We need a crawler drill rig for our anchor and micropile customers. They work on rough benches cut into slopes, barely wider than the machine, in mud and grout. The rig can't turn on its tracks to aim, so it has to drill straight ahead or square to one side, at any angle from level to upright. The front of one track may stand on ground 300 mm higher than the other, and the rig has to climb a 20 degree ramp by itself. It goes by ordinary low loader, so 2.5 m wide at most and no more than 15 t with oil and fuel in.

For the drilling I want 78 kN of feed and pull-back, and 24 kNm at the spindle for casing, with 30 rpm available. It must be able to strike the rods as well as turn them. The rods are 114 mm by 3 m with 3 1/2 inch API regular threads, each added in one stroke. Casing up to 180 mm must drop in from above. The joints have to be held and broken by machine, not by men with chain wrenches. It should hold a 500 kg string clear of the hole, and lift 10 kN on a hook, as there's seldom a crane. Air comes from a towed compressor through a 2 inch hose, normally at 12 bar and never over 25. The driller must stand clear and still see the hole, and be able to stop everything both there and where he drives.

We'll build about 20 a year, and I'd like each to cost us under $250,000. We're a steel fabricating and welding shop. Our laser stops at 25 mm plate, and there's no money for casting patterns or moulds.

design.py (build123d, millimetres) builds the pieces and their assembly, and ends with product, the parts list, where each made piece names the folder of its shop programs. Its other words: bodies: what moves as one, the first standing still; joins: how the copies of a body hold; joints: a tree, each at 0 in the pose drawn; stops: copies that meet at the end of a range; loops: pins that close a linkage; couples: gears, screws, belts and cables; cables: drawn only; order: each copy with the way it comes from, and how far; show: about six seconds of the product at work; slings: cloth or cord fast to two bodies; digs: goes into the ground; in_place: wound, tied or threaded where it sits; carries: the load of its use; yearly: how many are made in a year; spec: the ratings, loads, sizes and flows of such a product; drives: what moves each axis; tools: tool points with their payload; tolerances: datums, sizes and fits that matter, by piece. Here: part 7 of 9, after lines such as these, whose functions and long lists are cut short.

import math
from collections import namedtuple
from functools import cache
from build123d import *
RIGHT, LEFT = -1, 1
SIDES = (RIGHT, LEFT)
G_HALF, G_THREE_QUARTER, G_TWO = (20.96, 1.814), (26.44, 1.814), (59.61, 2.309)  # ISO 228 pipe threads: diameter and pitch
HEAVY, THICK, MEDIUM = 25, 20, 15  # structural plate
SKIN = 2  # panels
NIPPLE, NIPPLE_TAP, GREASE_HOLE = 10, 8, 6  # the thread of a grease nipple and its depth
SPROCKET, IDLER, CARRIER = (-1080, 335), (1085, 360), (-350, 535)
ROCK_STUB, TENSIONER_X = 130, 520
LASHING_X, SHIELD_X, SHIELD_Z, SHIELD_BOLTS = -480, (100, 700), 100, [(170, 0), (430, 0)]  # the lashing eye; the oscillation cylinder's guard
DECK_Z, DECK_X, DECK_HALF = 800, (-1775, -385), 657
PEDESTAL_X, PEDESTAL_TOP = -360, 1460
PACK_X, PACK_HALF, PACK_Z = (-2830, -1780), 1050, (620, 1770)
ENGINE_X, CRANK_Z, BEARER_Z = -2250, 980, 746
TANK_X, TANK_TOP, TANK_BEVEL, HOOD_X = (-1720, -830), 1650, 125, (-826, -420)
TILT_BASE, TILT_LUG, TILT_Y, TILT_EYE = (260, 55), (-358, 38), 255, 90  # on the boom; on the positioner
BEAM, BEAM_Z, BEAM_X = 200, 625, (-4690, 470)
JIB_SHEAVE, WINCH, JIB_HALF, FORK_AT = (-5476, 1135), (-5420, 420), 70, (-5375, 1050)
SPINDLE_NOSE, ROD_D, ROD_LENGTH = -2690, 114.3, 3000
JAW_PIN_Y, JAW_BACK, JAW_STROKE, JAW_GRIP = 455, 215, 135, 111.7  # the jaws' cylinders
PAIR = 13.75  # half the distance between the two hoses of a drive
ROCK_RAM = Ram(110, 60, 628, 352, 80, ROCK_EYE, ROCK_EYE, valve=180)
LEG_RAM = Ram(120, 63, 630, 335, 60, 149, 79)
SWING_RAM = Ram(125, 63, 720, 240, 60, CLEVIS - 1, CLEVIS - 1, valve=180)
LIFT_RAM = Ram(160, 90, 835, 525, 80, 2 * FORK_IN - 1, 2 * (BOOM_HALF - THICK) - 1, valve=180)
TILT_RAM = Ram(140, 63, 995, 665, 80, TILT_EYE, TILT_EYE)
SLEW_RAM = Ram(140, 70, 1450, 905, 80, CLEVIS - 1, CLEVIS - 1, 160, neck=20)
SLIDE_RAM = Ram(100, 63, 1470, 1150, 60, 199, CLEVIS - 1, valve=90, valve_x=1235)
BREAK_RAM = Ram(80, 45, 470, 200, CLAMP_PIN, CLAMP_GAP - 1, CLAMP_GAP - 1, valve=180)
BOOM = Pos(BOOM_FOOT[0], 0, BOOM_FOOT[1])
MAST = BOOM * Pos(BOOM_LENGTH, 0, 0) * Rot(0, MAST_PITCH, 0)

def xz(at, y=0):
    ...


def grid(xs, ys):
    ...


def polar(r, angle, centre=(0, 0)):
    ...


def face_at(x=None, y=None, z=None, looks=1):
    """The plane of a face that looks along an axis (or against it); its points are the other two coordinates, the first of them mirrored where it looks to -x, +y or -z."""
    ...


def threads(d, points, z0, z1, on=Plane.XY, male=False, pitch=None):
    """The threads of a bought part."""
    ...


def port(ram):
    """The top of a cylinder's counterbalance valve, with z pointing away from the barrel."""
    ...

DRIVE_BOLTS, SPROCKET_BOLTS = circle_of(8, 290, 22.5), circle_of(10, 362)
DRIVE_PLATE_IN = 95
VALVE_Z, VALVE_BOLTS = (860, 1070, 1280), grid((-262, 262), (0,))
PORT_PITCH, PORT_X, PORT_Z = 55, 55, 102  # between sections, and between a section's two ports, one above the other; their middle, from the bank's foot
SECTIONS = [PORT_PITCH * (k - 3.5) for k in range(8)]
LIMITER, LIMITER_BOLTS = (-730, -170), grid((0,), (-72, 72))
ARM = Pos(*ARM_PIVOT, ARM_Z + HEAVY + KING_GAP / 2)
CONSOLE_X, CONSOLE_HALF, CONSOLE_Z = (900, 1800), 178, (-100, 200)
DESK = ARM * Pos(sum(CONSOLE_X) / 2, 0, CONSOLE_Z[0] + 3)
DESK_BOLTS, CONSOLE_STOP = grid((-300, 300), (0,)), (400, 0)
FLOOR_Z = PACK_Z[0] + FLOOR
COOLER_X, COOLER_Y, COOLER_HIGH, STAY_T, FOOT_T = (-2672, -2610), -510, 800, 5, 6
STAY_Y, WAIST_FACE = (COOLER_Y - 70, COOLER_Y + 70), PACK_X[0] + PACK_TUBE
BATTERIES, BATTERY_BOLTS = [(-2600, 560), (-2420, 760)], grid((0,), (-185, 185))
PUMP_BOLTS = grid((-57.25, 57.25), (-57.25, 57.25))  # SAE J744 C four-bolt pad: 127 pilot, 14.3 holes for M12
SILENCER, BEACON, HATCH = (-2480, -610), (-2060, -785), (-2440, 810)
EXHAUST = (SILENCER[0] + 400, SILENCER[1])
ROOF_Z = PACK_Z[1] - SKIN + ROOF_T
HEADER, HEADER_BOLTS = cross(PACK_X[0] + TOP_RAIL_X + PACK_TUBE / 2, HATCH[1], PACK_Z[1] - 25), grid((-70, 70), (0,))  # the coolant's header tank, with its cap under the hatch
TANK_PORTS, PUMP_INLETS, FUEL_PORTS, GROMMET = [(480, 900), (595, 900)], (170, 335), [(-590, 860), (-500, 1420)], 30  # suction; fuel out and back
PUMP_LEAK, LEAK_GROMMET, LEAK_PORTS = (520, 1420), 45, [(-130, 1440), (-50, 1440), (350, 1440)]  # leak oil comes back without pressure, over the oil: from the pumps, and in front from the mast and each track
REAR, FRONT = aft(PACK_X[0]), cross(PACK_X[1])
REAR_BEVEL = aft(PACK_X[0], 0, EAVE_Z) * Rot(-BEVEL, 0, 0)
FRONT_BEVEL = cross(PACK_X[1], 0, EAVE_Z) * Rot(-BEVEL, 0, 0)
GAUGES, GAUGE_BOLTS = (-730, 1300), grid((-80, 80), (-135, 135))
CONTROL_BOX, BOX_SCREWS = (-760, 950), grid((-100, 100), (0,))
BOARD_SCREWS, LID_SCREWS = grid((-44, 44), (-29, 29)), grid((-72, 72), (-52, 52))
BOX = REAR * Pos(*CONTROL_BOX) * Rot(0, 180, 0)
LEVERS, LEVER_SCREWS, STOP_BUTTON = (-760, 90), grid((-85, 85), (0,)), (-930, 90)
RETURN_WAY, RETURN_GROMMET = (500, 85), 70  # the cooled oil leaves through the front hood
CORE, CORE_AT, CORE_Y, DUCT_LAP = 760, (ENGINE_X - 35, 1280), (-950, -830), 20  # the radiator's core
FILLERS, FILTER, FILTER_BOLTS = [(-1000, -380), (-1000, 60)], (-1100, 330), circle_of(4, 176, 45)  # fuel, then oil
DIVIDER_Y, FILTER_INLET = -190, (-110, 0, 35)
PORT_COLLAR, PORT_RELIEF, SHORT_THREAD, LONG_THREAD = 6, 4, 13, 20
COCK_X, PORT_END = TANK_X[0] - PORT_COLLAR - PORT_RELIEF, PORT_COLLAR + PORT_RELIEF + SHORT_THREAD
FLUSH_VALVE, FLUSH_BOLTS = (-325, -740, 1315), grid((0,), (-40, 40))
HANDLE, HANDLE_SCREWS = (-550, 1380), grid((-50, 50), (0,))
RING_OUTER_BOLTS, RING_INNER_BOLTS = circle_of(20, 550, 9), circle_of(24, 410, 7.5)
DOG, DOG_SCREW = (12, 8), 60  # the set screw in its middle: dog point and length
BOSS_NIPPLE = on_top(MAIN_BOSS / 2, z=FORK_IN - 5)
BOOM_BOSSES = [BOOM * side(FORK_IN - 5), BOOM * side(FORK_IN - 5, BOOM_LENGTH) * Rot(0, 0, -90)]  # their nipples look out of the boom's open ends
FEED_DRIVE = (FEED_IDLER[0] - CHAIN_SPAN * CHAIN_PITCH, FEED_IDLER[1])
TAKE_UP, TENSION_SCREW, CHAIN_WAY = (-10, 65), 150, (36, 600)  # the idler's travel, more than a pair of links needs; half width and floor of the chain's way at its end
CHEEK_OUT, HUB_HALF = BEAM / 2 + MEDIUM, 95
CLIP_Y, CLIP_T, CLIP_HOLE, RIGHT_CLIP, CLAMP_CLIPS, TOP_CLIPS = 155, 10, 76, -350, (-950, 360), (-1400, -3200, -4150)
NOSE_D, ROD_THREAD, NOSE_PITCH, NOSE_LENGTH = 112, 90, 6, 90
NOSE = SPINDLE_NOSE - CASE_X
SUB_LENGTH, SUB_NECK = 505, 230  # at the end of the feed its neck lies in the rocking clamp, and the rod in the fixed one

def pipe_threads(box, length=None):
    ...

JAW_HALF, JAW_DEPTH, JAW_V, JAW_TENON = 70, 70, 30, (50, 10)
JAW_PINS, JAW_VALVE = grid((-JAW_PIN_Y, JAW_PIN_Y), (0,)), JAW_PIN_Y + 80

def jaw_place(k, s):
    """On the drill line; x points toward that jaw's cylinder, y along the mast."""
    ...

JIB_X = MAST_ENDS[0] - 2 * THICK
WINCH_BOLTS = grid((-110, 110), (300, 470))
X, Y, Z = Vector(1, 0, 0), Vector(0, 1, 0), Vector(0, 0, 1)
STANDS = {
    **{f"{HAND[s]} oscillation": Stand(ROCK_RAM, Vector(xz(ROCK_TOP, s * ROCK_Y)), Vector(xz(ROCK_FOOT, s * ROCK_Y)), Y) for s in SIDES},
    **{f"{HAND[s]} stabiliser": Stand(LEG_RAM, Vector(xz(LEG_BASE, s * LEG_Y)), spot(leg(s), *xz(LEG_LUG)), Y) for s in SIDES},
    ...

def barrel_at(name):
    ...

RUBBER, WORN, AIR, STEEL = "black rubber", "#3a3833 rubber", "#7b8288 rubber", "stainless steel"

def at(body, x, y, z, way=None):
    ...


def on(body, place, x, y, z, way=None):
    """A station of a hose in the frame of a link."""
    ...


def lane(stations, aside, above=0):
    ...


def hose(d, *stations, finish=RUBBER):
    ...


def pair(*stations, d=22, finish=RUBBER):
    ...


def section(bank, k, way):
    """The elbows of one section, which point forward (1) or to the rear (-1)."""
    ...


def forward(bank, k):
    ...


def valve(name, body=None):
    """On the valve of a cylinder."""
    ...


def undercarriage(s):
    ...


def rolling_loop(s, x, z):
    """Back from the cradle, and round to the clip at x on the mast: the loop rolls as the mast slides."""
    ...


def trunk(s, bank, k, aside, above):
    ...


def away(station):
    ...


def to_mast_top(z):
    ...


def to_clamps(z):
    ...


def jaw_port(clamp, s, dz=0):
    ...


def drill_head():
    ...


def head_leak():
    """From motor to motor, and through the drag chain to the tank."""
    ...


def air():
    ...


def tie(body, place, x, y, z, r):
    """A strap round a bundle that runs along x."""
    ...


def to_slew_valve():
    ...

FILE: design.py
def boom_and_mast():
    return [
        *pair(section(1, 3, -1), at("chassis", -660, -20, 1090), at("chassis", -720, 0, DECK_Z, -Z), at("chassis", -760, -110, 560), valve("boom swing")),
        *pair(*forward(1, 4), at("swing post", -120, 20, 1200), at("swing post", -90, 130, 1100), at("swing post", -30, 225, 1020), at("swing post", 190, 220, 960), at("swing post", 250, 80, 950), valve("boom lift")),
        *pair(*forward(1, 2), at("chassis", -100, -250, 1100, X), at("swing post", 330, -260, 1040), at("boom", 590, -TILT_Y, 1010), valve("right tilt")),
        *pair(*forward(1, 2), at("chassis", -260, 60, 1100), at("chassis", -100, 250, 1100, X), at("swing post", 330, 260, 1040), at("boom", 590, TILT_Y, 1010), valve("left tilt")),
        *pair(*trunk(RIGHT, 1, 0, 22, -30), *to_slew_valve(), finish=WORN),
        *pair(*trunk(RIGHT, 1, 1, 22, 0), *rolling_loop(RIGHT, RIGHT_CLIP, BEAM_Z), on("mast", MAST, 400, -300, 610), on("mast", MAST, 800, -590, 590), valve("breakout"), finish=WORN),
        *pair(*trunk(LEFT, 1, 7, -30, -30), on("cradle", MAST, -1300, 400, 330), on("cradle", MAST, -2330, 300, 370, -X), valve("mast slide", "cradle")),
        *pair(*trunk(LEFT, 2, 7, 30, -15), *to_mast_top(BEAM_Z + PAIR), on("mast", MAST, -4450, 260, 650), on("mast", MAST, FEED_DRIVE[0] + 130, CHEEK_OUT + 315, 930), on("mast", MAST, FEED_DRIVE[0], CHEEK_OUT + 315, FEED_DRIVE[1] + 92, -Z)),
        *pair(*trunk(LEFT, 2, 6, -30, 0), *to_mast_top(BEAM_Z - PAIR), on("mast", MAST, -4560, 200, 510), on("mast", MAST, -4840, 170, 400), on("mast", MAST, -5120, 270, 470), on("mast", MAST, WINCH[0] + 55, 280, WINCH[1], -X)),
        *pair(*trunk(LEFT, 2, 5, 30, 15), *to_clamps(BEAM_Z + PAIR), on("mast", MAST, 760, 640, 850), on("mast", MAST, 930, 660, 1120), jaw_port(0, LEFT)),
        *pair(*trunk(LEFT, 2, 4, -30, 30), *to_clamps(BEAM_Z - PAIR), on("mast", MAST, 950, 680, 780), on("mast", MAST, 1160, 660, 1100), jaw_port(1, LEFT)),
        *(line for clamp in (0, 1) for line in pair(on(("rocking clamp", "mast")[clamp], jaw_place(clamp, LEFT), JAW_VALVE - 17, 0, -45, -Z), *(on(("rocking clamp", "mast")[clamp], jaw_place(clamp, LEFT), u, 0, dz) for u, dz in ((380, -175), (0, -260), (-380, -175))),
                                                   on(("rocking clamp", "mast")[clamp], jaw_place(clamp, RIGHT), JAW_VALVE - 17, 0, -45, Z), d=16)),
        *tie("boom", Location(), 620, -465, 1030, 100), *tie("boom", Location(), 1050, -475, 950, 100), *tie("mast", MAST, -1200, -625, 635, 105),
        *tie("cradle", MAST, 200, -535, 480, 110), *tie("cradle", MAST, -400, 480, 450, 70),
        *hose(8, on("mast", MAST, WINCH[0] - 116, 0, WINCH[1], Z), *(on("mast", MAST, *xz(polar(68, a, JIB_SHEAVE)), xz(polar(1, a - 90))) for a in (180, 135, 90)), on("mast", MAST, -5260, 0, 1130), on("mast", MAST, JIB_X + 10, 0, 860, -Z), finish="blackened steel"),
    ]


def power():
    bank = lambda n, dx, dz, s=LEFT: at("chassis", PEDESTAL_X - HEAVY - dx, s * 240, VALVE_Z[n] + dz, -s * Y)
    below = lambda y, z: [at("chassis", -1950, y, z + 90), at("chassis", PACK_X[1], y, z, X), at("chassis", -900, y + 60, z + 20, X)]
    return [
        *(line for y, port in zip(PUMP_INLETS, TANK_PORTS) for line in hose(60, at("chassis", COCK_X - 90, *port, -X), at("chassis", ENGINE_X + 135, 330 + y, CRANK_Z, -X))),
        *hose(32, at("chassis", ENGINE_X + 118, 365 + PUMP_INLETS[1], CRANK_Z, Y), at("chassis", ENGINE_X + 150, 810, CRANK_Z), at("chassis", ENGINE_X + 55, 880, CRANK_Z, -X)),  # the gear pump's suction
        *hose(28, at("chassis", TANK_X[0] - PORT_END, *PUMP_LEAK, -X), at("chassis", -1830, *PUMP_LEAK, -X), at("chassis", -2060, 565, 1260), at("chassis", ENGINE_X + 74, 575, CRANK_Z + 74, (-1, 0, -1))),
        *hose(22, at("chassis", ENGINE_X - 74, 575, CRANK_Z + 74, (-1, 0, 1)), at("chassis", ENGINE_X - 140, 675, CRANK_Z + 140), at("chassis", ENGINE_X - 74, 775, CRANK_Z + 74, (1, 0, -1))),
        *hose(32, at("chassis", ENGINE_X + 45, 490, CRANK_Z + 120, X), at("chassis", -2030, 395, 1000), *below(410, 705), at("chassis", -720, 530, DECK_Z, Z), at("chassis", -600, 450, 1050), bank(1, 95, 0)),
        *hose(32, at("chassis", ENGINE_X + 45, 700, CRANK_Z + 120, X), at("chassis", -2020, 780, 980), *below(580, 715)[:2], at("chassis", -900, 590, 725, X), at("chassis", -690, 580, DECK_Z + 10, Z), at("chassis", -580, 470, 1240), bank(2, 95, 0)),
        *(line for n in (0, 1) for line in hose(32, away(bank(n + 1, 95, -25, RIGHT)), at("chassis", -480, -325, VALVE_Z[n] + 102, -Z), bank(n, 95, 25, RIGHT))),
        *hose(12, away(bank(1, 115, 40)), at("chassis", -640, 480, 1020), at("chassis", -755, 480, DECK_Z, -Z), at("chassis", -950, 480, 750, -X), at("chassis", PACK_X[1], 545, 770, -X), at("chassis", -1990, 548, 830), at("chassis", -2080, 560, 1060), at("chassis", ENGINE_X + 45, 535, CRANK_Z + 135, -X)),  # load sensing
        *hose(12, at("chassis", ENGINE_X, 535, CRANK_Z + 150, Z), at("chassis", ENGINE_X, 640, CRANK_Z + 215), at("chassis", ENGINE_X, 745, CRANK_Z + 150, -Z)),
        *(line for n in (0, 1) for line in hose(12, away(bank(n, 40, 30, RIGHT)), at("chassis", -425, -300, VALVE_Z[n] + 105, Z), bank(n + 1, 40, -30, RIGHT))),
        *hose(50, away(bank(2, 40, 0)), at("chassis", -510, 440, 1150), at("chassis", -625, 550, DECK_Z, -Z), at("chassis", -900, 535, 670, -X), at("chassis", PACK_X[1], 520, 685, -X), at("chassis", -2200, 470, 680),
              at("chassis", -2480, 350, 680), at("chassis", -2640, 230, 700), at("chassis", -2640, -220, 720, -Y)),  # return
        *hose(50, at("chassis", -2640, -220, 1330, Y), at("chassis", -2590, 100, 1440), at("chassis", -2300, 270, 1570), at("chassis", -2010, 450, 1590), on("chassis", FRONT_BEVEL, *RETURN_WAY, 0, Z), at("chassis", -1500, 420, 1770),
              at("chassis", FILTER[0] + FILTER_INLET[0], FILTER[1], TANK_TOP + MEDIUM + FILTER_INLET[2], X)),
        *(line for n in (0, 1) for line in hose(25, away(bank(n, 40, 25)), at("chassis", -425, 320, VALVE_Z[n] + 100, Z), bank(n + 1, 40, -35))),
        *hose(22, at("chassis", ENGINE_X, 870, CRANK_Z + 55, Z), at("chassis", -2480, 760, 1250), at("chassis", -2560, 200, 1200, -Y), at("chassis", -2548, -455, FLOOR_Z + 500, -Y)),  # the cooler's fan
        *hose(22, at("chassis", -2548, -510, FLOOR_Z + 445, -Z), at("chassis", -2535, -400, 880), at("chassis", -2610, -290, 800, -X)),
        *hose(14, at("chassis", COCK_X - 54, *FUEL_PORTS[0], -X), at("chassis", -1830, *FUEL_PORTS[0], -X), at("chassis", ENGINE_X + 195, -400, CRANK_Z, -X)),
        *hose(14, at("chassis", TANK_X[0] - PORT_END, *FUEL_PORTS[1], -X), at("chassis", -1830, *FUEL_PORTS[1], -X), at("chassis", ENGINE_X + 135, -500, CRANK_Z + 220, -X)),
        *hose(12, at("chassis", ENGINE_X, -875, CORE_AT[1] + CORE / 2 + 20, Y), at("chassis", -2330, -500, 1690), at("chassis", -2420, 400, 1700), on("chassis", HEADER, -80, -40, 230, X)),  # the radiator's vent
        *hose(25, on("chassis", HEADER, -40, -115, 150, -Y), at("chassis", -2510, 600, 1480), at("chassis", -2490, -200, 1420), at("chassis", -2490, -400, 1250), at("chassis", ENGINE_X - 135, -470, CRANK_Z + 200, X)),
        *hose(60, at("chassis", ENGINE_X + 170, -390, CRANK_Z + 440, -Y), at("chassis", *EXHAUST, PACK_Z[1] - 58, Z), finish=STEEL),
        *hose(45, at("chassis", ENGINE_X - 60, -630, CRANK_Z + 440, (0, -1, 4)), at("chassis", ENGINE_X - 110, -730, BEARER_Z + 820), at("chassis", ENGINE_X - 150, -830, BEARER_Z + 830, -Y)),
        *hose(45, at("chassis", ENGINE_X + 80, -630, CRANK_Z - 140, -Y), at("chassis", ENGINE_X + 150, -830, BEARER_Z + 70, -Y)),
    ]


def pilots():
    arm = [at("chassis", -420, 394, 1380, X), at("chassis", -240, 560, 1400), on("control arm", ARM, 120, -20, 190), on("control arm", ARM, 500, 0, 125, X), on("control arm", ARM, CONSOLE_X[0], 0, 125, X)]
    spools = lambda bank, k: at("chassis", PEDESTAL_X - HEAVY - 200, SECTIONS[k], VALVE_Z[bank], -X)
    starts = [
        [spools(2, 6), at("chassis", -700, 290, 1350)],
        [spools(2, 4), at("chassis", -730, 250, 1390)],
        [spools(1, 5), at("chassis", -730, 240, 1170), at("chassis", -650, 380, 1330)],
        [spools(0, 3), at("chassis", -760, 130, 990), at("chassis", -720, 370, 1300)],
    ]
    lines = []
    for start, (u, v) in zip(starts, grid((-16, 16), (-16, 16))):
        lines += hose(28, *start, *lane(arm, u, v), on("control arm", DESK, -230 + 2 * v, u + 10, 170, (1, 0, -0.8)))
    lines += hose(25, spools(0, 5), at("chassis", -730, 260, 900), at("chassis", -735, 405, DECK_Z - 10, -Z), at("chassis", -950, 400, 720, -X), at("chassis", PACK_X[1], 470, 750, -X), at("chassis", -2150, 380, 800), at("chassis", -2620, 400, 1050),
                  at("chassis", -2640, 700, 1520), on("chassis", REAR_BEVEL, *LEVERS, SKIN, Z))
    return lines + tie("control arm", ARM, 520, 0, 125, 46) + tie("control arm", ARM, 780, 0, 125, 46)  # the straps take the stop button's lead too


def limiter():
    """Its supply, its two valves, and the leads of the two sensors."""
    plug = lambda y: at("chassis", LIMITER[0], LIMITER[1] + y, DECK_Z + 45, Z)
    aside = lambda name: on(f"{name} barrel", barrel_at(name) * port(STANDS[name].ram), 0, 20, 0, -Z)
    return [
        *hose(8, plug(-45), at("chassis", -660, -290, 890), at("chassis", -540, -290, 850), at("chassis", -505, -240, VALVE_Z[0] - 15, Y)),
        *hose(8, plug(-15), at("chassis", -680, -290, 1020), at("chassis", -540, -290, 1110), at("chassis", -505, -240, VALVE_Z[1] + 45, Y)),
        *hose(6, plug(45), at("chassis", -735, -70, 900), at("chassis", -720, -30, DECK_Z, -Z), at("chassis", -760, -110, 540), aside("boom swing")),
        *hose(6, plug(15), at("chassis", -660, -250, 1130), at("chassis", PEDESTAL_X - HEAVY, -250, VALVE_Z[1] + PORT_Z, X), *trunk(RIGHT, 1, 0, 50, -30)[2:], *to_slew_valve()[:-1], aside("mast swing")),
    ]


def wiring():
    pole = lambda k, s, way: at("chassis", BATTERIES[k][0] + 35, BATTERIES[k][1] + s * 125, FLOOR_Z + 231, way)
    past = lambda k, s, way: at("chassis", BATTERIES[k][0] - 10, BATTERIES[k][1] + s * 125, FLOOR_Z + 223, way)  # the isolator or the fuse
    panel = lambda x, y, way=Z: on("chassis", REAR, GAUGES[0] + x, GAUGES[1] + y, SKIN - 60, way)
    gland = lambda x: [on("chassis", BOX, x, -35, 20, -Y), on("chassis", BOX, x, -75, 20, -Y)]
    red = "#b02018 plastic"
    return [
        *hose(14, pole(0, 1, Z), at("chassis", -2480, 660, 930), pole(1, -1, -Z)),
        *hose(14, pole(1, 1, Z), at("chassis", -2480, 760, 1020), at("chassis", -2560, 350, 1000), at("chassis", -2600, 150, 980), at("chassis", ENGINE_X - 270, 40, CRANK_Z - 20, X), finish=red),
        *hose(14, past(0, -1, -X), at("chassis", -2660, 390, 900), at("chassis", -2580, 350, 950), at("chassis", ENGINE_X - 190, 310, CRANK_Z, (0.3, -1, 0))),
        *hose(5, *gland(33), at("chassis", -2720, 800, 830), at("chassis", -2560, 880, 870), past(1, 1, X), finish=red),
        *hose(5, *gland(27), at("chassis", -2720, 700, 830), at("chassis", -2700, 500, 870), past(0, -1, X)),
        *hose(12, *gland(-30), at("chassis", -2735, 720, 850), at("chassis", -2700, 730, 1080), panel(0, -80)),
        *hose(8, away(panel(-40, 80)), at("chassis", -2690, 850, 1520), on("chassis", REAR_BEVEL, *STOP_BUTTON, SKIN - 45, Z)),
        *hose(7, away(panel(0, 80)), at("chassis", -2600, 600, 1660), at("chassis", -2400, -300, 1690), at("chassis", -2170, -740, 1680), at("chassis", *BEACON, ROOF_Z, Z)),
        *hose(14, away(panel(40, 20)), at("chassis", -2560, 300, 1280), at("chassis", ENGINE_X - 135, 50, CRANK_Z + 200, X)),
        *hose(10, away(panel(-40, -20)), at("chassis", -2400, 930, 1200), at("chassis", -1950, 800, 850), at("chassis", PACK_X[1], 640, 740, X), at("chassis", -1500, 640, 750), at("chassis", -900, 640, 765, X), at("chassis", -560, 590, DECK_Z + 20, Z), at("chassis", -500, 240, VALVE_Z[0] - 30, -Y)),
        *(line for n in (0, 1) for line in hose(8, at("chassis", -505, -240, VALVE_Z[n] - 35, -Y), at("chassis", -540, -300, VALVE_Z[n] + 65, Z), at("chassis", -505, -240, VALVE_Z[n + 1] - 35, Y))),
        *hose(8, at("chassis", -505, 240, VALVE_Z[2] + 35, Y), at("chassis", -400, 405, 1425, X), at("chassis", -270, 620, 1440), on("control arm", ARM, 120, -20, 235), on("control arm", ARM, 500, 0, 160, X), on("control arm", ARM, CONSOLE_X[0], 0, 160, X), on("control arm", DESK, 330, 0, 205, X), on("control arm", DESK, CONSOLE_STOP[0] - 28, 0, 190, X)),
    ]


CABLES = [*undercarriage(RIGHT), *undercarriage(LEFT), *boom_and_mast(), *drill_head(), *head_leak(), *air(), *power(), *pilots(), *wiring(), *limiter()]


def copies(name, first, last):
    return [f"{name}-{k}" for k in range(first, last + 1)]


def joined(how, first, *others):
    return [[first, other, how] for other in others]


def put(way, travel, *names):
    return {"put": list(names), "from": way, "travel": travel}


def lead(names, *moves):
    """Comes in round a corner; the moves run from its place outward."""
    return {"put": names, "path": list(moves)}


def group(name, *steps):
    return {"group": name, "steps": list(steps)}


def made(name, material, finish=None, **more):
    return {name: {"folder": name.lower().replace(" ", "_"), "material": material, **({"finish": finish} if finish else {}), **more}}


def bought(name, what, kg, finish, material="steel", **more):
    return {name: {"bought": what, "material": material, "finish": finish, "grams": round(1000 * kg), **more}}


def port_thread(thread, length):
    start = PORT_COLLAR + PORT_RELIEF
    return threads(thread[0], [(0, 0)], start, start + length, male=True, pitch=thread[1])


def ram_name(ram):
    sensor = " and position sensor" if ram in (SWING_RAM, SLEW_RAM) else ""
    return f"hydraulic cylinder {ram.bore}/{ram.rod} x {ram.stroke}, 280 bar, with greased eyes, piped counterbalance valve{sensor}"


S355, S235, DC01, CRMO, CASE, BRONZE, FR4 = "structural steel S355", "mild steel S235", "steel DC01", "alloy steel 42CrMo4", "case-hardening steel 16MnCr5", "phosphor bronze", "FR4"
WEAR, NBR, POM, ALUMINIUM = "wear steel 450 HB", "rubber NBR", "acetal (POM)", "aluminium 5052-H32"
ORANGE, GREY, BLUE, BLACK, TRACK_STEEL, ZINC = "#e8601c paint", "#9aa6ae paint", "#2f5c9e paint", "#1e2024 paint", "#6e665c paint", "zinc steel"
STOP_HOSTS = [  # what each pin stop is welded to
    "Swing base lug-2", "Leg cheek-1", "Leg cheek-1", "Leg side-1", "Leg cheek-2", "Leg cheek-2", "Leg side-4", "Arm bracket-2", "Post side-2", "King pin plate-1", "King pin plate-4",
    "Swing lever-2", "Post side-2", "Boom side-2", "Slew bracket-2", "Slew boss-1", "Cradle side-2", "Positioner side-2", "Positioner side-1", "Positioner side-2", "Tension block-2",
    "Fixed clamp back-1", "Fixed clamp back-1", "Rocking clamp plate-2", "Rocking clamp plate-2", "Breakout bracket-1", "Rocking clamp plate-1", "Jib side-2", "Slide lug-2", "Idler cheek-1", "Idler cheek-2",
]
DOG_WAY = Plane(BOOM).z_dir
BOSS_WAYS = [Plane(boss * BOSS_NIPPLE).z_dir for boss in BOOM_BOSSES]

product = {
    "name": "HD110 tracked hydraulic drilling rig",
    "yearly": 20,
    "pieces": {
        **bought("Track", "track group, chain of 140 pitch with 42 triple-grouser shoes 400 wide", 480, TRACK_STEEL),
        **bought("Sprocket", "cast track sprocket, 23 teeth for 140 pitch", 22, TRACK_STEEL),
        **bought("Final drive", "final drive, axial piston motor 80 cm3 with planetary gearbox 45:1 and disc brake", 70, GREY, threads=threads(16, DRIVE_BOLTS, -DRIVE_PLATE_IN, 20 - DRIVE_PLATE_IN)),
        **bought("Drive hub", "final drive, axial piston motor 80 cm3 with planetary gearbox 45:1 and disc brake", 60, GREY, threads=threads(16, SPROCKET_BOLTS, -17.5, -45)),
        **bought("Idler yoke", "track idler with yoke, recoil spring and grease cylinder", 55, GREY, threads=[t for s in SIDES for t in threads(16, [(-s * (TENSIONER_X - IDLER[0]), 0)], 0, -30, face_at(y=s * 114.8, looks=s))]),
        **bought("Idler", "track idler with yoke, recoil spring and grease cylinder", 60, TRACK_STEEL),
        **bought("Roller shaft", "sealed track roller, 130 tread", 6, GREY),
        **bought("Roller", "sealed track roller, 130 tread", 11, TRACK_STEEL),
        **made("Track frame side", S355, GREY),
        **made("Track frame top", S355, GREY),
        **made("Roller rail", S355, GREY),
        **made("Track bulkhead", S355, GREY),
        **made("Drive plate", S355, GREY),
        **made("Drive gusset", S355, GREY),
        **made("Idler guide", S355, GREY),
        **made("Lashing eye", S355, GREY),
        **made("Recoil seat", S355, GREY),
        **made("Carrier block", S355, GREY),
        **made("Pivot sleeve", S355, GREY),
        **made("Track stub", S355, GREY),
        **made("Bush 160", BRONZE),
        **made("Bush 120", BRONZE),
        **made("Bush 80", BRONZE),
        **made("Bush 60", BRONZE),
        **made("Thrust plate", S355, GREY),
        **made("Cap 120", S355, ZINC),
        **made("Cap 80", S355, ZINC),
        **made("Cap 60", S355, ZINC),
        **made("Cap 40", S355, ZINC),
        **bought("Grease nipple", "grease nipple DIN 71412 A, M10 x 1.5", 0.007, ZINC, threads=threads(NIPPLE, [(0, 0)], 0, -5.5, male=True)),
        **bought("Oscillation barrel", ram_name(ROCK_RAM), 28, GREY, threads=threads(8, SHIELD_BOLTS, SHIELD_Z - 4, SHIELD_Z - 24)),
        **made("Cylinder guard", S235, GREY),
        **bought("Oscillation rod", ram_name(ROCK_RAM), 17, "chrome"),
        **made("Chassis side", S355, GREY),
        **made("Pedestal plate", S355, GREY),
        **made("King pin plate", S355, GREY),
        **made("Chassis web", S355, GREY),
        **made("Swing base lug", S355, GREY),
        **made("Cross member", S355, GREY),
        **made("Jack beam", S355, GREY),
        **made("Rear deck", S355, GREY),
        **made("Outrigger", S355, GREY),
        **made("Tank deck", S355, GREY),
        **made("Tail plate", S355, GREY),
        **made("Hitch jaw", S355, GREY),
        **made("Hitch web", S355, GREY),
        **made("Hitch pin", CRMO, ORANGE),
        **made("Axle tube", S355, GREY),
        **made("Stub axle", S355, GREY),
        **made("Chassis stub", S355, GREY),
        **made("Leg cheek", S355, GREY),
        **made("Leg spacer", S355, GREY),
        **made("Arm bracket", S355, GREY),
        **bought("Jack barrel", "hydraulic jack cylinder 90/70 x 400 with holding valve", 26, ORANGE),
        **bought("Jack rod", "hydraulic jack cylinder 90/70 x 400 with holding valve", 20, "chrome", threads=threads(16, [(0, 0)], 0, 35)),
        **made("Jack foot", S355, ORANGE),
        **made("Leg side", S355, ORANGE),
        **made("Leg back", S355, ORANGE),
        **made("Leg belly", S355, ORANGE),
        **made("Leg boss", S355, ORANGE),
        **made("Foot stub", S355, ORANGE),
        **made("Foot sleeve", S355, GREY),
        **made("Foot rib", S355, GREY),
        **made("Foot pad", S355, GREY),
        **bought("Leg barrel", ram_name(LEG_RAM), 29, ORANGE),
        **bought("Leg rod", ram_name(LEG_RAM), 17, "chrome"),
        **made("King boss", S355, ORANGE),
        **made("Arm ear", S355, ORANGE),
        **made("Arm stop", S355, GREY),
        **made("Arm tube", S355, ORANGE),
        **bought("Lock pin", "drop pin 20 x 165 with knob", 0.6, ZINC),
        **made("Console shell", S235, ORANGE),
        **made("Console end", S235, ORANGE),
        **bought("Drilling desk", "pilot control desk, 10 cross levers, selector for setting up or drilling, 4 pressure gauges and stop button", 48, BLACK, threads=threads(10, DESK_BOLTS, 0, 25)),
        **made("Pack floor", S235, GREY),
        **made("Pack sill", S235, GREY),
        **made("Pack post", S235, GREY),
        **made("Pack knee", S235, GREY),
        **made("Pack ridge", S235, GREY),
        **made("Rear waist rail", S235, GREY),
        **made("Front waist rail", S235, GREY),
        **made("Rear roof rail", S235, GREY),
        **made("Front roof rail", S235, GREY),
        **made("Kick rail", S235, GREY),
        **made("Door post", S235, GREY),
        **made("Hinge post", S235, GREY),
        **made("Engine mount seat", S235, GREY),
        **made("Side panel", DC01, ORANGE),
        **made("Name plate", S235, BLACK),
        **made("Cooler grille", DC01, ORANGE),
        **made("Door", DC01, ORANGE),
        **bought("Hinge pin", "weld-on door hinge 80 x 14", 0.06, GREY),
        **bought("Hinge socket", "weld-on door hinge 80 x 14", 0.05, ORANGE),
        **bought("Door latch", "paddle latch with sprung bolt, stainless", 0.5, "stainless steel", threads=threads(6, grid((0,), (-50, 50)), 0, 10)),
        **bought("Latch bolt", "paddle latch with sprung bolt, stainless", 0.2, "stainless steel"),
        **bought("Rivet nut M6", "steel rivet nut M6 x 14, flush head, grip 0.5 to 3", 0.004, ZINC, threads=threads(6, [(0, 0)], -5, -14)),
        **bought("Rivet nut M8", "steel rivet nut M8 x 16, flush head, grip 0.5 to 3", 0.007, ZINC, threads=threads(8, [(0, 0)], -5, -16)),
        "Lock nut M8": {"bought": "ISO7040 M8"},
        "Lock nut M12": {"bought": "ISO7040 M12"},
        **made("Gauge panel", DC01, ORANGE),
        **made("Type plate", ALUMINIUM, "aluminium"),
        **bought("Instruments", "engine instrument panel 24 V with key switch, tachometer and three gauges", 1.8, BLACK, threads=threads(6, GAUGE_BOLTS, 0, 10)),
        **made("Front panel", DC01, ORANGE),
        **bought("Grommet", "rubber grommet 30 x 14 for 2 mm sheet", 0.01, "black rubber", "rubber NBR"),
        **bought("Leak grommet", "rubber grommet 45 x 28 for 2 mm sheet", 0.02, "black rubber", "rubber NBR"),
        **made("Rear right hood", DC01, ORANGE),
        **made("Rear left hood", DC01, ORANGE),
        **made("Front hood", DC01, ORANGE),
        **made("Side slat", DC01, ORANGE),
        **made("Grille slat", DC01, ORANGE),
        **made("Door slat", DC01, ORANGE),
        **made("Right hood slat", DC01, ORANGE),
        **made("Left hood slat", DC01, ORANGE),
        **made("Front hood slat", DC01, ORANGE),
        **made("Radiator duct", DC01, ORANGE),
        **bought("Hose grommet", "rubber grommet 70 x 52 for 2 mm sheet", 0.03, "black rubber", "rubber NBR"),
        **made("Roof", S235, GREY),
        **made("Roof hatch", S235, ORANGE),
        **bought("Silencer", "exhaust silencer 180 x 620 with feet, tail pipe and rain flap", 16, BLACK),
        **bought("Beacon", "amber beacon 24 V 10 W", 0.8, "#e8a010 plastic"),

        **bought("Travel levers", "twin-lever pilot valve, hold to run", 3.5, BLACK, threads=threads(6, LEVER_SCREWS, 0, 14)),
        **bought("Stop button", "emergency stop button 22 mm, two break contacts, 24 V 6 A", 0.08, "#d02018 plastic", threads=threads(22, [(0, 0)], 0, -30, male=True, pitch=1)),
        **bought("Button nut", "ring nut M22 x 1", 0.005, BLACK, threads=threads(22, [(0, 0)], 0, 8, pitch=1)),
        **bought("Control box", "enclosure 160 x 120 x 60, IP65, with two cable glands", 0.5, GREY, threads=threads(3, BOARD_SCREWS, 12, 4) + threads(4, LID_SCREWS, 57, 45) + threads(6, BOX_SCREWS, 0, 10)),
        **bought("Control box lid", "clear lid with gasket for enclosure 160 x 120", 0.08, "clear", "polycarbonate"),
        **made("Stop relay board", FR4, "#1c6b34 plastic"),
        **bought("Engine mount", "rubber engine mount 100 x 50, M12", 0.9, "black rubber", threads=threads(12, [(0, 0)], 0, -16, male=True) + threads(12, [(0, 0)], 50, 30)),
        **bought("Engine", "diesel engine, six cylinders, turbocharged, 106 kW at 2200 rpm, with fan, air cleaner, 24 V starter and alternator, SAE 3 housing and pump coupling", 560, "#3c4046 paint", threads=threads(12, PUMP_BOLTS, 0, -30, face_at(y=330))),
        **bought("Pumps", "tandem load-sensing piston pump 2 x 71 cm3, 280 bar, with power limiter set to 95 kW and gear pump 11 cm3, SAE C", 105, BLACK),
        **bought("Radiator", "radiator and charge air cooler 760 x 760 with fan shroud and feet", 75, "#25282c paint"),
        **bought("Header tank", "steel coolant header tank 4 l with 1 bar pressure cap", 3, BLACK),
        **bought("Oil cooler", "return-line oil cooler 30 kW, 300 l/min, with cold-start bypass and hydraulic fan", 48, "#25282c paint", threads=threads(8, grid((sum(COOLER_X) / 2,), STAY_Y), COOLER_HIGH, COOLER_HIGH - 18)),
        **made("Cooler stay", S235, GREY),
        **bought("Battery", "starter battery 12 V 100 Ah, group 31, in its hold-down tray", 27, BLACK),
        **bought("Battery switch", "battery isolator 24 V 250 A on a terminal clamp", 0.3, BLACK),
        **bought("Battery fuse", "battery terminal clamp with 10 A fuse for the controls", 0.2, "#b02018 plastic"),
        **made("Platform grating", S235, ORANGE),
        **made("Platform flange", S235, ORANGE),
        **made("Platform nosing", S235, ORANGE),
        **made("Rail hoop", S235, ORANGE),
        **made("Back rail", S235, ORANGE),
        **made("Side rung", S235, ORANGE),
        **made("Back rung", S235, ORANGE),
        **made("Tank floor", S235, ORANGE),
        **made("Tank shell", S235, ORANGE),
        **made("Tank back", S235, ORANGE),
        **made("Fuel port", S235, ORANGE, threads=port_thread(G_HALF, SHORT_THREAD)),
        **made("Leak port", S235, ORANGE, threads=port_thread(G_THREE_QUARTER, SHORT_THREAD)),
        **made("Tank front", S235, ORANGE),
        **made("Fuel tank front", S235, ORANGE),
        **made("Clean out frame", S235, ORANGE),
        **made("Clean out gasket", NBR, "black rubber"),
        **made("Clean out lid", S235, ORANGE),
        **bought("Drain plug", "weld-in drain boss with screw plug G1/2", 0.15, ORANGE),
        **bought("Suction cock", "ball valve G2 with lockable lever and tail for 2 inch hose", 2.2, ZINC, threads=threads(G_TWO[0], [(0, 0)], 0, LONG_THREAD, pitch=G_TWO[1])),
        **bought("Fuel cock", "diesel ball valve G1/2 with tail for 8 mm hose", 0.15, ZINC, threads=threads(G_HALF[0], [(0, 0)], 0, SHORT_THREAD, pitch=G_HALF[1])),
        **bought("Sight glass", "weld-in oil level sight glass, 50", 0.2, ZINC),
        **made("Tank divider", S235, ORANGE),
        **made("Tank port", S235, ORANGE, threads=port_thread(G_TWO, LONG_THREAD)),
        **bought("Filler", "weld-in filler neck with breather cap, 80", 1.2, BLACK),
        **made("Filter ring", S235, ORANGE),
        **bought("Return filter", "in-tank return filter 10 um, 300 l/min, with flange gasket and the inlet in its head", 9, BLACK),
        **made("Rest foot", S235, GREY),
        **made("Rest post", S235, GREY),
        **made("Rest seat", S235, GREY),
        **made("Rest pad", NBR, "black rubber"),
        **made("Oiler shelf", S235, ORANGE),
        **made("Shelf gusset", S235, ORANGE),
        **made("Oiler shell", S355, ORANGE),
        **made("Oiler dish", S355, ORANGE),
        **made("Oiler nozzle", S355, ORANGE),
        **bought("Oiler cap", "weld-in filler neck 60 for 25 bar, with a screw cap that vents before its thread lets go", 0.8, ORANGE),
        **bought("Relief valve", "safety valve 25 bar with lifting ring, in a weld-in boss", 0.3, ZINC),
        **made("Oiler saddle", S235, ORANGE),
        **made("Oiler eye", S235, ORANGE),
        **made("Vessel plate", S235, GREY),
        **made("Oiler foot", S235, ORANGE),
        **bought("Air valve", "socket-weld ball valve 2 inch, 40 bar, with hose tail", 4, ORANGE),
        **made("Oiler tube", S235, ORANGE),
        **bought("Oil needle", "weld-in needle valve for line oilers, with dip tube, check valve and jet", 0.6, ZINC),
        **bought("Hose tail", "socket-weld hose tail 2 inch", 0.6, ZINC),
        **made("Valve bracket", S355, GREY),
        **bought("Flushing valve", "three-way ball valve 2 inch, 25 bar, with hydraulic actuator and tails for 2 and 1 1/2 inch hose", 11, ORANGE, threads=threads(12, FLUSH_BOLTS, 0, 20)),
        **bought("Stability limiter", "safety controller for working-range limits, 24 V 0.3 A, two position inputs and two 1 A valve outputs, IP67", 0.9, BLACK),
        **made("Valve hood", S235, ORANGE),
        **made("Valve hood front", S235, ORANGE),
        **made("Valve door frame", S235, GREY),
        **made("Valve door", DC01, ORANGE),
        **bought("Door catch", "weld-on turn catch 40", 0.06, ZINC),
        **bought("Bow handle", "steel bow handle 100, tapped M6", 0.1, ZINC, threads=threads(6, HANDLE_SCREWS, 0, 12)),
        **bought("Valve bank", "flow-sharing load-sensing valve bank, 300 l/min inlet, 8 pilot-operated sections of 150 l/min, 280 bar, with shuttle valve and 24 V 1 A dump and pilot cut-off valves", 46, "#4a4f55 paint"),
        **made("Post side", S355, ORANGE),
        **made("Post back", S355, ORANGE),
        **made("Post ear", S355, ORANGE),
        **made("Swing lever", S355, ORANGE),
        **made("Boom side", S355, ORANGE),
        **made("Boom top", S355, ORANGE),
        **made("Boom belly", S355, ORANGE),
        **made("Boom boss", S355, ORANGE),
        **made("Tilt sleeve", S355, ORANGE),
        **made("Positioner side", S355, ORANGE),
        **made("Tilt boss", S355, ORANGE),
        **made("Tilt cheek", S355, ORANGE),
        **made("Slew table", S355, ORANGE),
        **made("Slew lever", S355, ORANGE),
        **made("Slew boss", S355, ORANGE),
        **bought("Slewing ring outer", "four-point ball slewing ring 600 x 350 x 70", 45, BLACK, threads=threads(16, RING_OUTER_BOLTS, 0, 40)),
        **bought("Slewing ring inner", "four-point ball slewing ring 600 x 350 x 70", 40, BLACK),
        **bought("Swing barrel", ram_name(SWING_RAM), 30, ORANGE),
        **bought("Swing rod", ram_name(SWING_RAM), 19, "chrome"),
        **bought("Lift barrel", ram_name(LIFT_RAM), 85, ORANGE),
        **bought("Lift rod", ram_name(LIFT_RAM), 48, "chrome"),
        **bought("Tilt barrel", ram_name(TILT_RAM), 52, ORANGE),
        **bought("Tilt rod", ram_name(TILT_RAM), 38, "chrome"),
        **bought("Slew barrel", ram_name(SLEW_RAM), 62, ORANGE),
        **bought("Slew rod", ram_name(SLEW_RAM), 52, "chrome"),
        **bought("Slide barrel", ram_name(SLIDE_RAM), 50, ORANGE),
        **bought("Slide rod", ram_name(SLIDE_RAM), 38, "chrome"),
        **made("Cradle base", S355, ORANGE),
        **made("Cradle side", S355, ORANGE),
        **made("Cradle diaphragm", S355, ORANGE),
        **made("Cradle top", S355, ORANGE),
        **made("Cradle rib", S355, ORANGE),
        **made("Slew bracket", S355, ORANGE),
        **made("Bracket rib", S355, ORANGE),
        **made("Slide pad", BRONZE),
        **made("Pad spacer", BRONZE),
        **made("Pad shim", S235, ZINC),
        **made("Keeper", S355, ORANGE),
        **made("Mast beam", S355, ORANGE),
        **made("Top rail", S355, ORANGE),
        **made("Lower rail", S355, ORANGE),
        **made("Slide lug", S355, ORANGE),
        **made("Mast skid", S355, ORANGE),
        **made("Bearing cheek", S355, ORANGE),
        **made("Motor cheek", S355, ORANGE),
        **made("Cheek strap", S355, ORANGE),
        **made("Lifting boss", S355, ORANGE),
        **made("Feed bearing boss", S355, ORANGE),
        **made("Mast top plate", S355, ORANGE),
        **made("Idler cheek", S355, ORANGE),
        **made("Tension block", S355, ORANGE),
        **made("Tension lug", S355, ORANGE),
        **bought("Tension screw", "hexagon socket set screw DIN 913 M20 x 150", 0.3, ZINC, threads=threads(20, [(0, 0)], 0, TENSION_SCREW, male=True)),
        **bought("Dog screw", "hexagon socket set screw with dog point DIN 915 M16 x 60", 0.08, ZINC, threads=threads(16, [(0, 0)], DOG[1] + 2, DOG_SCREW, male=True)),
        "Nut M20": {"bought": "ISO4035 M20"},
        **made("Mast foot flange", S355, ORANGE),
        **made("Feed stop", S355, ORANGE),
        **bought("Buffer", "rubber buffer 50 x 40, M10", 0.15, "black rubber", threads=threads(10, [(0, 0)], 0, -18, male=True)),
        **made("Chain strip", POM, "black plastic"),
        **made("Tray bracket", S355, ORANGE),
        **made("Hose clip", S355, ORANGE),
        **bought("Clip grommet", "rubber grommet 76 x 64 for 10 mm plate", 0.03, "black rubber", "rubber NBR"),
        **made("Tray", S235, ORANGE),
        **made("Hose duct", S235, ORANGE),
        **made("Chain wheel", S355, "blackened steel"),
        **made("Idler hub", S355, "blackened steel"),
        **made("Feed hub", S355, "blackened steel"),
        **bought("Feed motor", "feed drive, orbital motor 315 cm3 with planetary gearbox 10:1, spring brake, counterbalance valve and 210 bar cross-line reliefs", 68, ORANGE),
        **bought("Feed shaft", "feed drive, orbital motor 315 cm3 with planetary gearbox 10:1, spring brake, counterbalance valve and 210 bar cross-line reliefs", 9, "steel"),
        **bought("Feed chain", "roller chain 160H super, 50.8 pitch, 230 links, breaks at 320 kN", 125, "blackened steel"),
        **bought("Drag chain", "drag chain 90 x 295, bend radius 260, ready-made with four compact spiral hoses (least bend radius 170), a 1 1/2 inch air hose (230), a leak-oil hose and bulkhead couplings", 77, "black plastic", "PA6-GF30"),
        "Nut M8": {"bought": "ISO4032 M8"},
        **made("Carriage plate", S355, ORANGE),
        **made("Carriage web", S355, ORANGE),
        **made("Head seat", S355, ORANGE),
        **made("Chain dog", S355, ORANGE),
        **made("Chain guard", S355, ORANGE),
        **made("Chain pedestal", S355, ORANGE),
        **made("Pedestal gusset", S355, ORANGE),
        **made("Chain shelf", S355, ORANGE),
        **made("Chain roof", S235, ORANGE),
        **made("Roof rib", S235, ORANGE),
        **made("Case ring", S355, BLUE),
        **made("Case foot", S355, BLUE),
        **made("Rear cover", S355, BLUE),
        **made("Front cover", S355, BLUE),
        **made("Spindle", CRMO, "steel", threads=threads(NOSE_D, [(0, 0)], NOSE + 12, NOSE + NOSE_LENGTH, male=True, pitch=NOSE_PITCH)),
        "Dowel": {"bought": "ISO2338 14x40"},
        **bought("Oil plug", "hexagon screw plug M20 with sealing ring", 0.08, ZINC, threads=threads(20, [(0, 0)], 0, -20, male=True)),
        **bought("Breather", "filler plug M20 with splash baffle and 0.2 bar breather valve", 0.12, ZINC, threads=threads(20, [(0, 0)], 0, -20, male=True)),
        **made("Bull gear", CASE, "steel"),
        **made("Pinion", CASE, "steel"),
        **bought("Spindle bearing cup", "taper roller bearing 32932, 160 x 220 x 38", 1.5, "steel"),
        **bought("Spindle bearing cone", "taper roller bearing 32932, 160 x 220 x 38", 2.7, "steel"),
        **made("Bearing shim", DC01, "steel"),
        **bought("Pinion bearing outer", "cylindrical roller bearing NJ 213 E, 65 x 120 x 23", 0.6, "steel"),
        **bought("Pinion bearing inner", "cylindrical roller bearing NJ 213 E, 65 x 120 x 23", 0.45, "steel"),
        **bought("Spindle seal", "shaft seal 160 x 185 x 10, NBR", 0.1, "black rubber", "rubber NBR"),
        **bought("Rotation motor", "orbital hydraulic motor 630 cm3, 1900 N m at 210 bar, splined shaft 50, SAE C flange with O-ring", 30, BLUE),
        **bought("Rotation motor shaft", "orbital hydraulic motor 630 cm3, 1900 N m at 210 bar, splined shaft 50, SAE C flange with O-ring", 3, "steel"),
        **bought("Rotation manifold", "series-parallel manifold for four motors, 300 l/min, 280 bar, with hand lever and 210 bar cross-line reliefs", 11, BLUE),
        **bought("Hammer", "hydraulic top hammer 600 J at 1900 blows a minute, with recoil damper and sealed guide bush for a 90 shank tail", 135, BLUE),
        **bought("Flushing swivel", "flushing head for a 120 shank, 1 1/2 inch port, lip seals, grease nipple and bronze thrust ring for 120 kN", 32, BLUE),
        **bought("Saver sub", "crossover sub 150 x 505 with a 114.3 neck for the clamp, H112 box to 3 1/2 regular pin", 46, "steel", threads=pipe_threads(NOSE_D, SUB_LENGTH)),
        **bought("Drill rod", "drill rod 114.3 x 3000", 75, "#7d848b paint", threads=pipe_threads(ROD_THREAD, ROD_LENGTH)),
        **bought("Starter rod", "starter rod 114.3 x 1500 with button bit 150", 45, "#7d848b paint", threads=pipe_threads(ROD_THREAD)),
        **made("Foot flange", S355, GREY),
        **made("Foot beam", S355, GREY),
        **made("Mast shoe", S355, GREY),
        **made("Shoe claw", S355, GREY),
        **made("Clamp bearer", S355, GREY),
        **made("Fixed clamp back", S355, GREY),
        **made("Fixed clamp front", S355, GREY),
        **made("Rocking clamp plate", S355, GREY),
        **made("Clamp collar", S355, GREY),
        **made("Clamp journal", WEAR, GREY),
        **made("Jaw guide", S355, GREY),
        **made("Lifting eye", S355, GREY),
        **made("Breakout bracket", S355, GREY),
        **bought("Jaw barrel", "clamping cylinder 110/60 x 135 with sliding square barrel, 280 bar, pilot-operated check valve and accumulator", 17, GREY, threads=threads(16, [(0, 0)], 0, -28, face_at(x=JAW_BACK - JAW_TENON[1], looks=-1))),
        **bought("Jaw rod", "clamping cylinder 110/60 x 135 with sliding square barrel, 280 bar, pilot-operated check valve and accumulator", 14, GREY),
        **made("Jaw die", CRMO, "blackened steel"),
        "Jaw screw": {"bought": "ISO4762 M16x35"},
        **bought("Breakout barrel", ram_name(BREAK_RAM), 12, ORANGE),
        **bought("Breakout rod", ram_name(BREAK_RAM), 10, "chrome"),
        **made("Jib base", S355, ORANGE),
        **made("Jib side", S355, ORANGE),
        **made("Jib web", S355, ORANGE),
        **made("Jib cap", S355, ORANGE),
        **made("Sheave", BRONZE),
        **bought("Winch frame", "hydraulic winch 10 kN, orbital motor with planetary gear, spring brake and 25 m of rope", 42, ORANGE, threads=threads(12, [(y, z - WINCH[1]) for y, z in WINCH_BOLTS], 0, -20, face_at(x=JIB_X - WINCH[0]))),
        **bought("Winch drum", "hydraulic winch 10 kN, orbital motor with planetary gear, spring brake and 25 m of rope", 28, "#4a4644 paint"),
        **made("Fork arm", S235, GREY),
        **made("Fork saddle", S235, GREY),
        **made("Pin 40x140", CRMO, "steel"),
        **made("Pin 60x110", CRMO, "steel"),
        **made("Pin 60x134", CRMO, "steel"),
        **made("Pin 60x195", CRMO, "steel"),
        **made("Pin 60x200", CRMO, "steel"),
        **made("Pin 60x240", CRMO, "steel"),
        **made("Pin 60x310", CRMO, "steel"),
        **made("Pin 80x134", CRMO, "steel"),
        **made("Pin 80x160", CRMO, "steel"),
        **made("Pin 80x176", CRMO, "steel"),
        **made("Pin 80x217", CRMO, "steel"),
        **made("Pin 80x260", CRMO, "steel"),
        **made("Pin 80x350", CRMO, "steel"),
        **made("Pin 80x601", CRMO, "steel"),
        **made("Pin 120x350", CRMO, "steel"),
        **made("Pin stop", S355, "steel"),
        "Bolt M16x35": {"bought": "ISO4017 M16x35"},
        "Bolt M12x35": {"bought": "ISO4017 M12x35"},
        "Bolt M16x50": {"bought": "ISO4017 M16x50"},
        "Bolt M16x40": {"bought": "ISO4017 M16x40"},
        "Bolt M12x45": {"bought": "ISO4017 M12x45"},
        "Bolt M12x50": {"bought": "ISO4017 M12x50"},
        "Bolt M10x25": {"bought": "ISO4017 M10x25"},
        "Bolt M16x60": {"bought": "ISO4017 M16x60"},
        "Bolt M16x45": {"bought": "ISO4017 M16x45"},
        "Bolt M16x25": {"bought": "ISO4017 M16x25"},
        "Screw M6x10": {"bought": "ISO7380 M6x10"},
        "Bolt M8x25": {"bought": "ISO4017 M8x25"},
        "Bolt M12x20": {"bought": "ISO4017 M12x20"},
        "Screw M6x16": {"bought": "ISO7380 M6x16"},
        "Nut M6": {"bought": "ISO4032 M6"},
        "Screw M3x8": {"bought": "ISO7045 M3x8"},
        "Screw M4x12": {"bought": "ISO7045 M4x12"},
        "Screw M6x8": {"bought": "ISO7380 M6x8"},
        "Screw M6x20": {"bought": "ISO7380 M6x20"},
        "Bolt M8x20": {"bought": "ISO4017 M8x20"},
        "Bolt M12x30": {"bought": "ISO4017 M12x30"},
        "Bolt M10x20": {"bought": "ISO4017 M10x20"},
        "Bolt M12x25": {"bought": "ISO4017 M12x25"},
        "Screw M6x12": {"bought": "ISO7380 M6x12"},
        "Screw M20x60": {"bought": "ISO4762 M20x60"},
        "Bolt M16x80": {"bought": "ISO4017 M16x80"},
        "Bolt M8x30": {"bought": "ISO4017 M8x30"},
        "Bolt M12x80": {"bought": "ISO4017 M12x80"},
        "Bolt M20x50": {"bought": "ISO4017 M20x50"},
        "Bolt M20x60": {"bought": "ISO4017 M20x60"},
        "Bolt M20x65": {"bought": "ISO4017 M20x65"},
        "Bolt M24x60": {"bought": "ISO4017 M24x60"},
    },
    "bodies": {  # the chassis takes all that is not listed
        "chassis": ["Chassis side-1"],
        "boom swing barrel": ["Swing barrel-1"],
        "boom swing rod": ["Swing rod-1"],
        "right stabiliser": [
            "Leg side-1", "Leg side-2", "Leg back-1", "Leg belly-1", "Leg boss-1", "Foot stub-1", "Bush 60-1", "Bush 60-2", "Cap 80-1", "Bolt M16x35-2", "Bolt M16x35-5",
            "Pin 60x110-1", "Cap 60-4", "Pin stop-4",
        ],
        "right foot": ["Foot sleeve-1", *copies("Foot rib", 1, 3), "Foot pad-1", "Grease nipple-3"],
        "right stabiliser barrel": ["Leg barrel-1"],
        "right stabiliser rod": ["Leg rod-1"],
        "right jack": ["Jack rod-1", "Jack foot-1", "Bolt M16x50-1"],
        "right track frame": [
            "Track frame side-1", "Track frame side-2", "Track frame top-1", "Roller rail-1", "Roller rail-2", "Track bulkhead-1", "Drive plate-1", "Carrier block-1",
            "Drive gusset-1", "Drive gusset-2", *copies("Idler guide", 1, 4), "Recoil seat-1", "Lashing eye-1",
            "Carrier block-2", "Pivot sleeve-1", "Track stub-1", "Bush 160-1", "Bush 160-2", "Idler yoke-1", "Bolt M16x40-1", "Bolt M16x40-2",
            *copies("Roller shaft", 1, 7), *copies("Bolt M12x45", 1, 28), "Final drive-1", *copies("Bolt M16x45", 1, 8), "Track-1", "Cap 80-2", "Bolt M16x35-6",
            "Grease nipple-1",
        ],
        "right idler": ["Idler-1"],
        "right roller 1": ["Roller-1"],
        "right roller 2": ["Roller-2"],
        "right roller 3": ["Roller-3"],
        "right roller 4": ["Roller-4"],
        "right roller 5": ["Roller-5"],
        "right roller 6": ["Roller-6"],
        "right roller 7": ["Roller-7"],
        "right sprocket": ["Drive hub-1", "Sprocket-1", *copies("Bolt M16x60", 1, 10)],
        "right oscillation barrel": ["Oscillation barrel-1", "Cylinder guard-1", "Bolt M8x20-1", "Bolt M8x20-2"],
        "right oscillation rod": ["Oscillation rod-1"],
        "left stabiliser": [
            "Leg side-3", "Leg side-4", "Leg back-2", "Leg belly-2", "Leg boss-2", "Foot stub-2", "Bush 60-3", "Bush 60-4", "Cap 80-4", "Bolt M16x35-8", "Bolt M16x35-11",
            "Pin 60x110-2", "Cap 60-7", "Pin stop-7",
        ],
        "left foot": ["Foot sleeve-2", *copies("Foot rib", 4, 6), "Foot pad-2", "Grease nipple-4"],
        "left stabiliser barrel": ["Leg barrel-2"],
        "left stabiliser rod": ["Leg rod-2"],
        "left jack": ["Jack rod-2", "Jack foot-2", "Bolt M16x50-2"],
        "left track frame": [
            "Track frame side-3", "Track frame side-4", "Track frame top-2", "Roller rail-3", "Roller rail-4", "Track bulkhead-2", "Drive plate-2", "Carrier block-3",
            "Drive gusset-3", "Drive gusset-4", *copies("Idler guide", 5, 8), "Recoil seat-2", "Lashing eye-2",
            "Carrier block-4", "Pivot sleeve-2", "Track stub-2", "Bush 160-3", "Bush 160-4", "Idler yoke-2", "Bolt M16x40-3", "Bolt M16x40-4",
            *copies("Roller shaft", 8, 14), *copies("Bolt M12x45", 29, 56), "Final drive-2", *copies("Bolt M16x45", 9, 16), "Track-2", "Cap 80-5", "Bolt M16x35-12",
            "Grease nipple-2",
        ],
        "left idler": ["Idler-2"],
        "left roller 1": ["Roller-8"],
        "left roller 2": ["Roller-9"],
        "left roller 3": ["Roller-10"],
        "left roller 4": ["Roller-11"],
        "left roller 5": ["Roller-12"],
        "left roller 6": ["Roller-13"],
        "left roller 7": ["Roller-14"],
        "left sprocket": ["Drive hub-2", "Sprocket-2", *copies("Bolt M16x60", 11, 20)],
        "left oscillation barrel": ["Oscillation barrel-2", "Cylinder guard-2", "Bolt M8x20-3", "Bolt M8x20-4"],
        "left oscillation rod": ["Oscillation rod-2"],
        "door": ["Hinge socket-1", "Hinge socket-2", "Door-1", *copies("Door slat", 1, 17), "Door latch-1", "Screw M6x10-1", "Screw M6x10-2"],
        "latch bolt": ["Latch bolt-1"],
        "control arm": [
            "Arm ear-1", "Arm ear-2", "King boss-1", "Arm tube-1", "Console end-1", "Console end-2", "Console shell-1", "Bush 80-1", "Bush 80-2", "Drilling desk-1", "Bolt M10x20-5",
            "Bolt M10x20-6",
        ],
        "arm lock": ["Lock pin-1"],
        "swing post": [
            "Post ear-1", "Post ear-2", "King boss-2", "King boss-3", "Post side-1", "Post side-2", "Post back-1", "Swing lever-1", "Swing lever-2",
            *copies("Bush 80", 3, 6), "Pin 80x350-1", "Pin 120x350-1", "Cap 80-8", "Cap 120-1", "Bolt M16x35-15", "Bolt M16x35-18", "Bolt M16x35-19", "Pin 60x134-2",
            "Cap 60-8", "Grease nipple-12", "Pin stop-9", "Pin stop-12", "Pin stop-13",
        ],
        "boom lift barrel": ["Lift barrel-1"],
        "boom lift rod": ["Lift rod-1"],
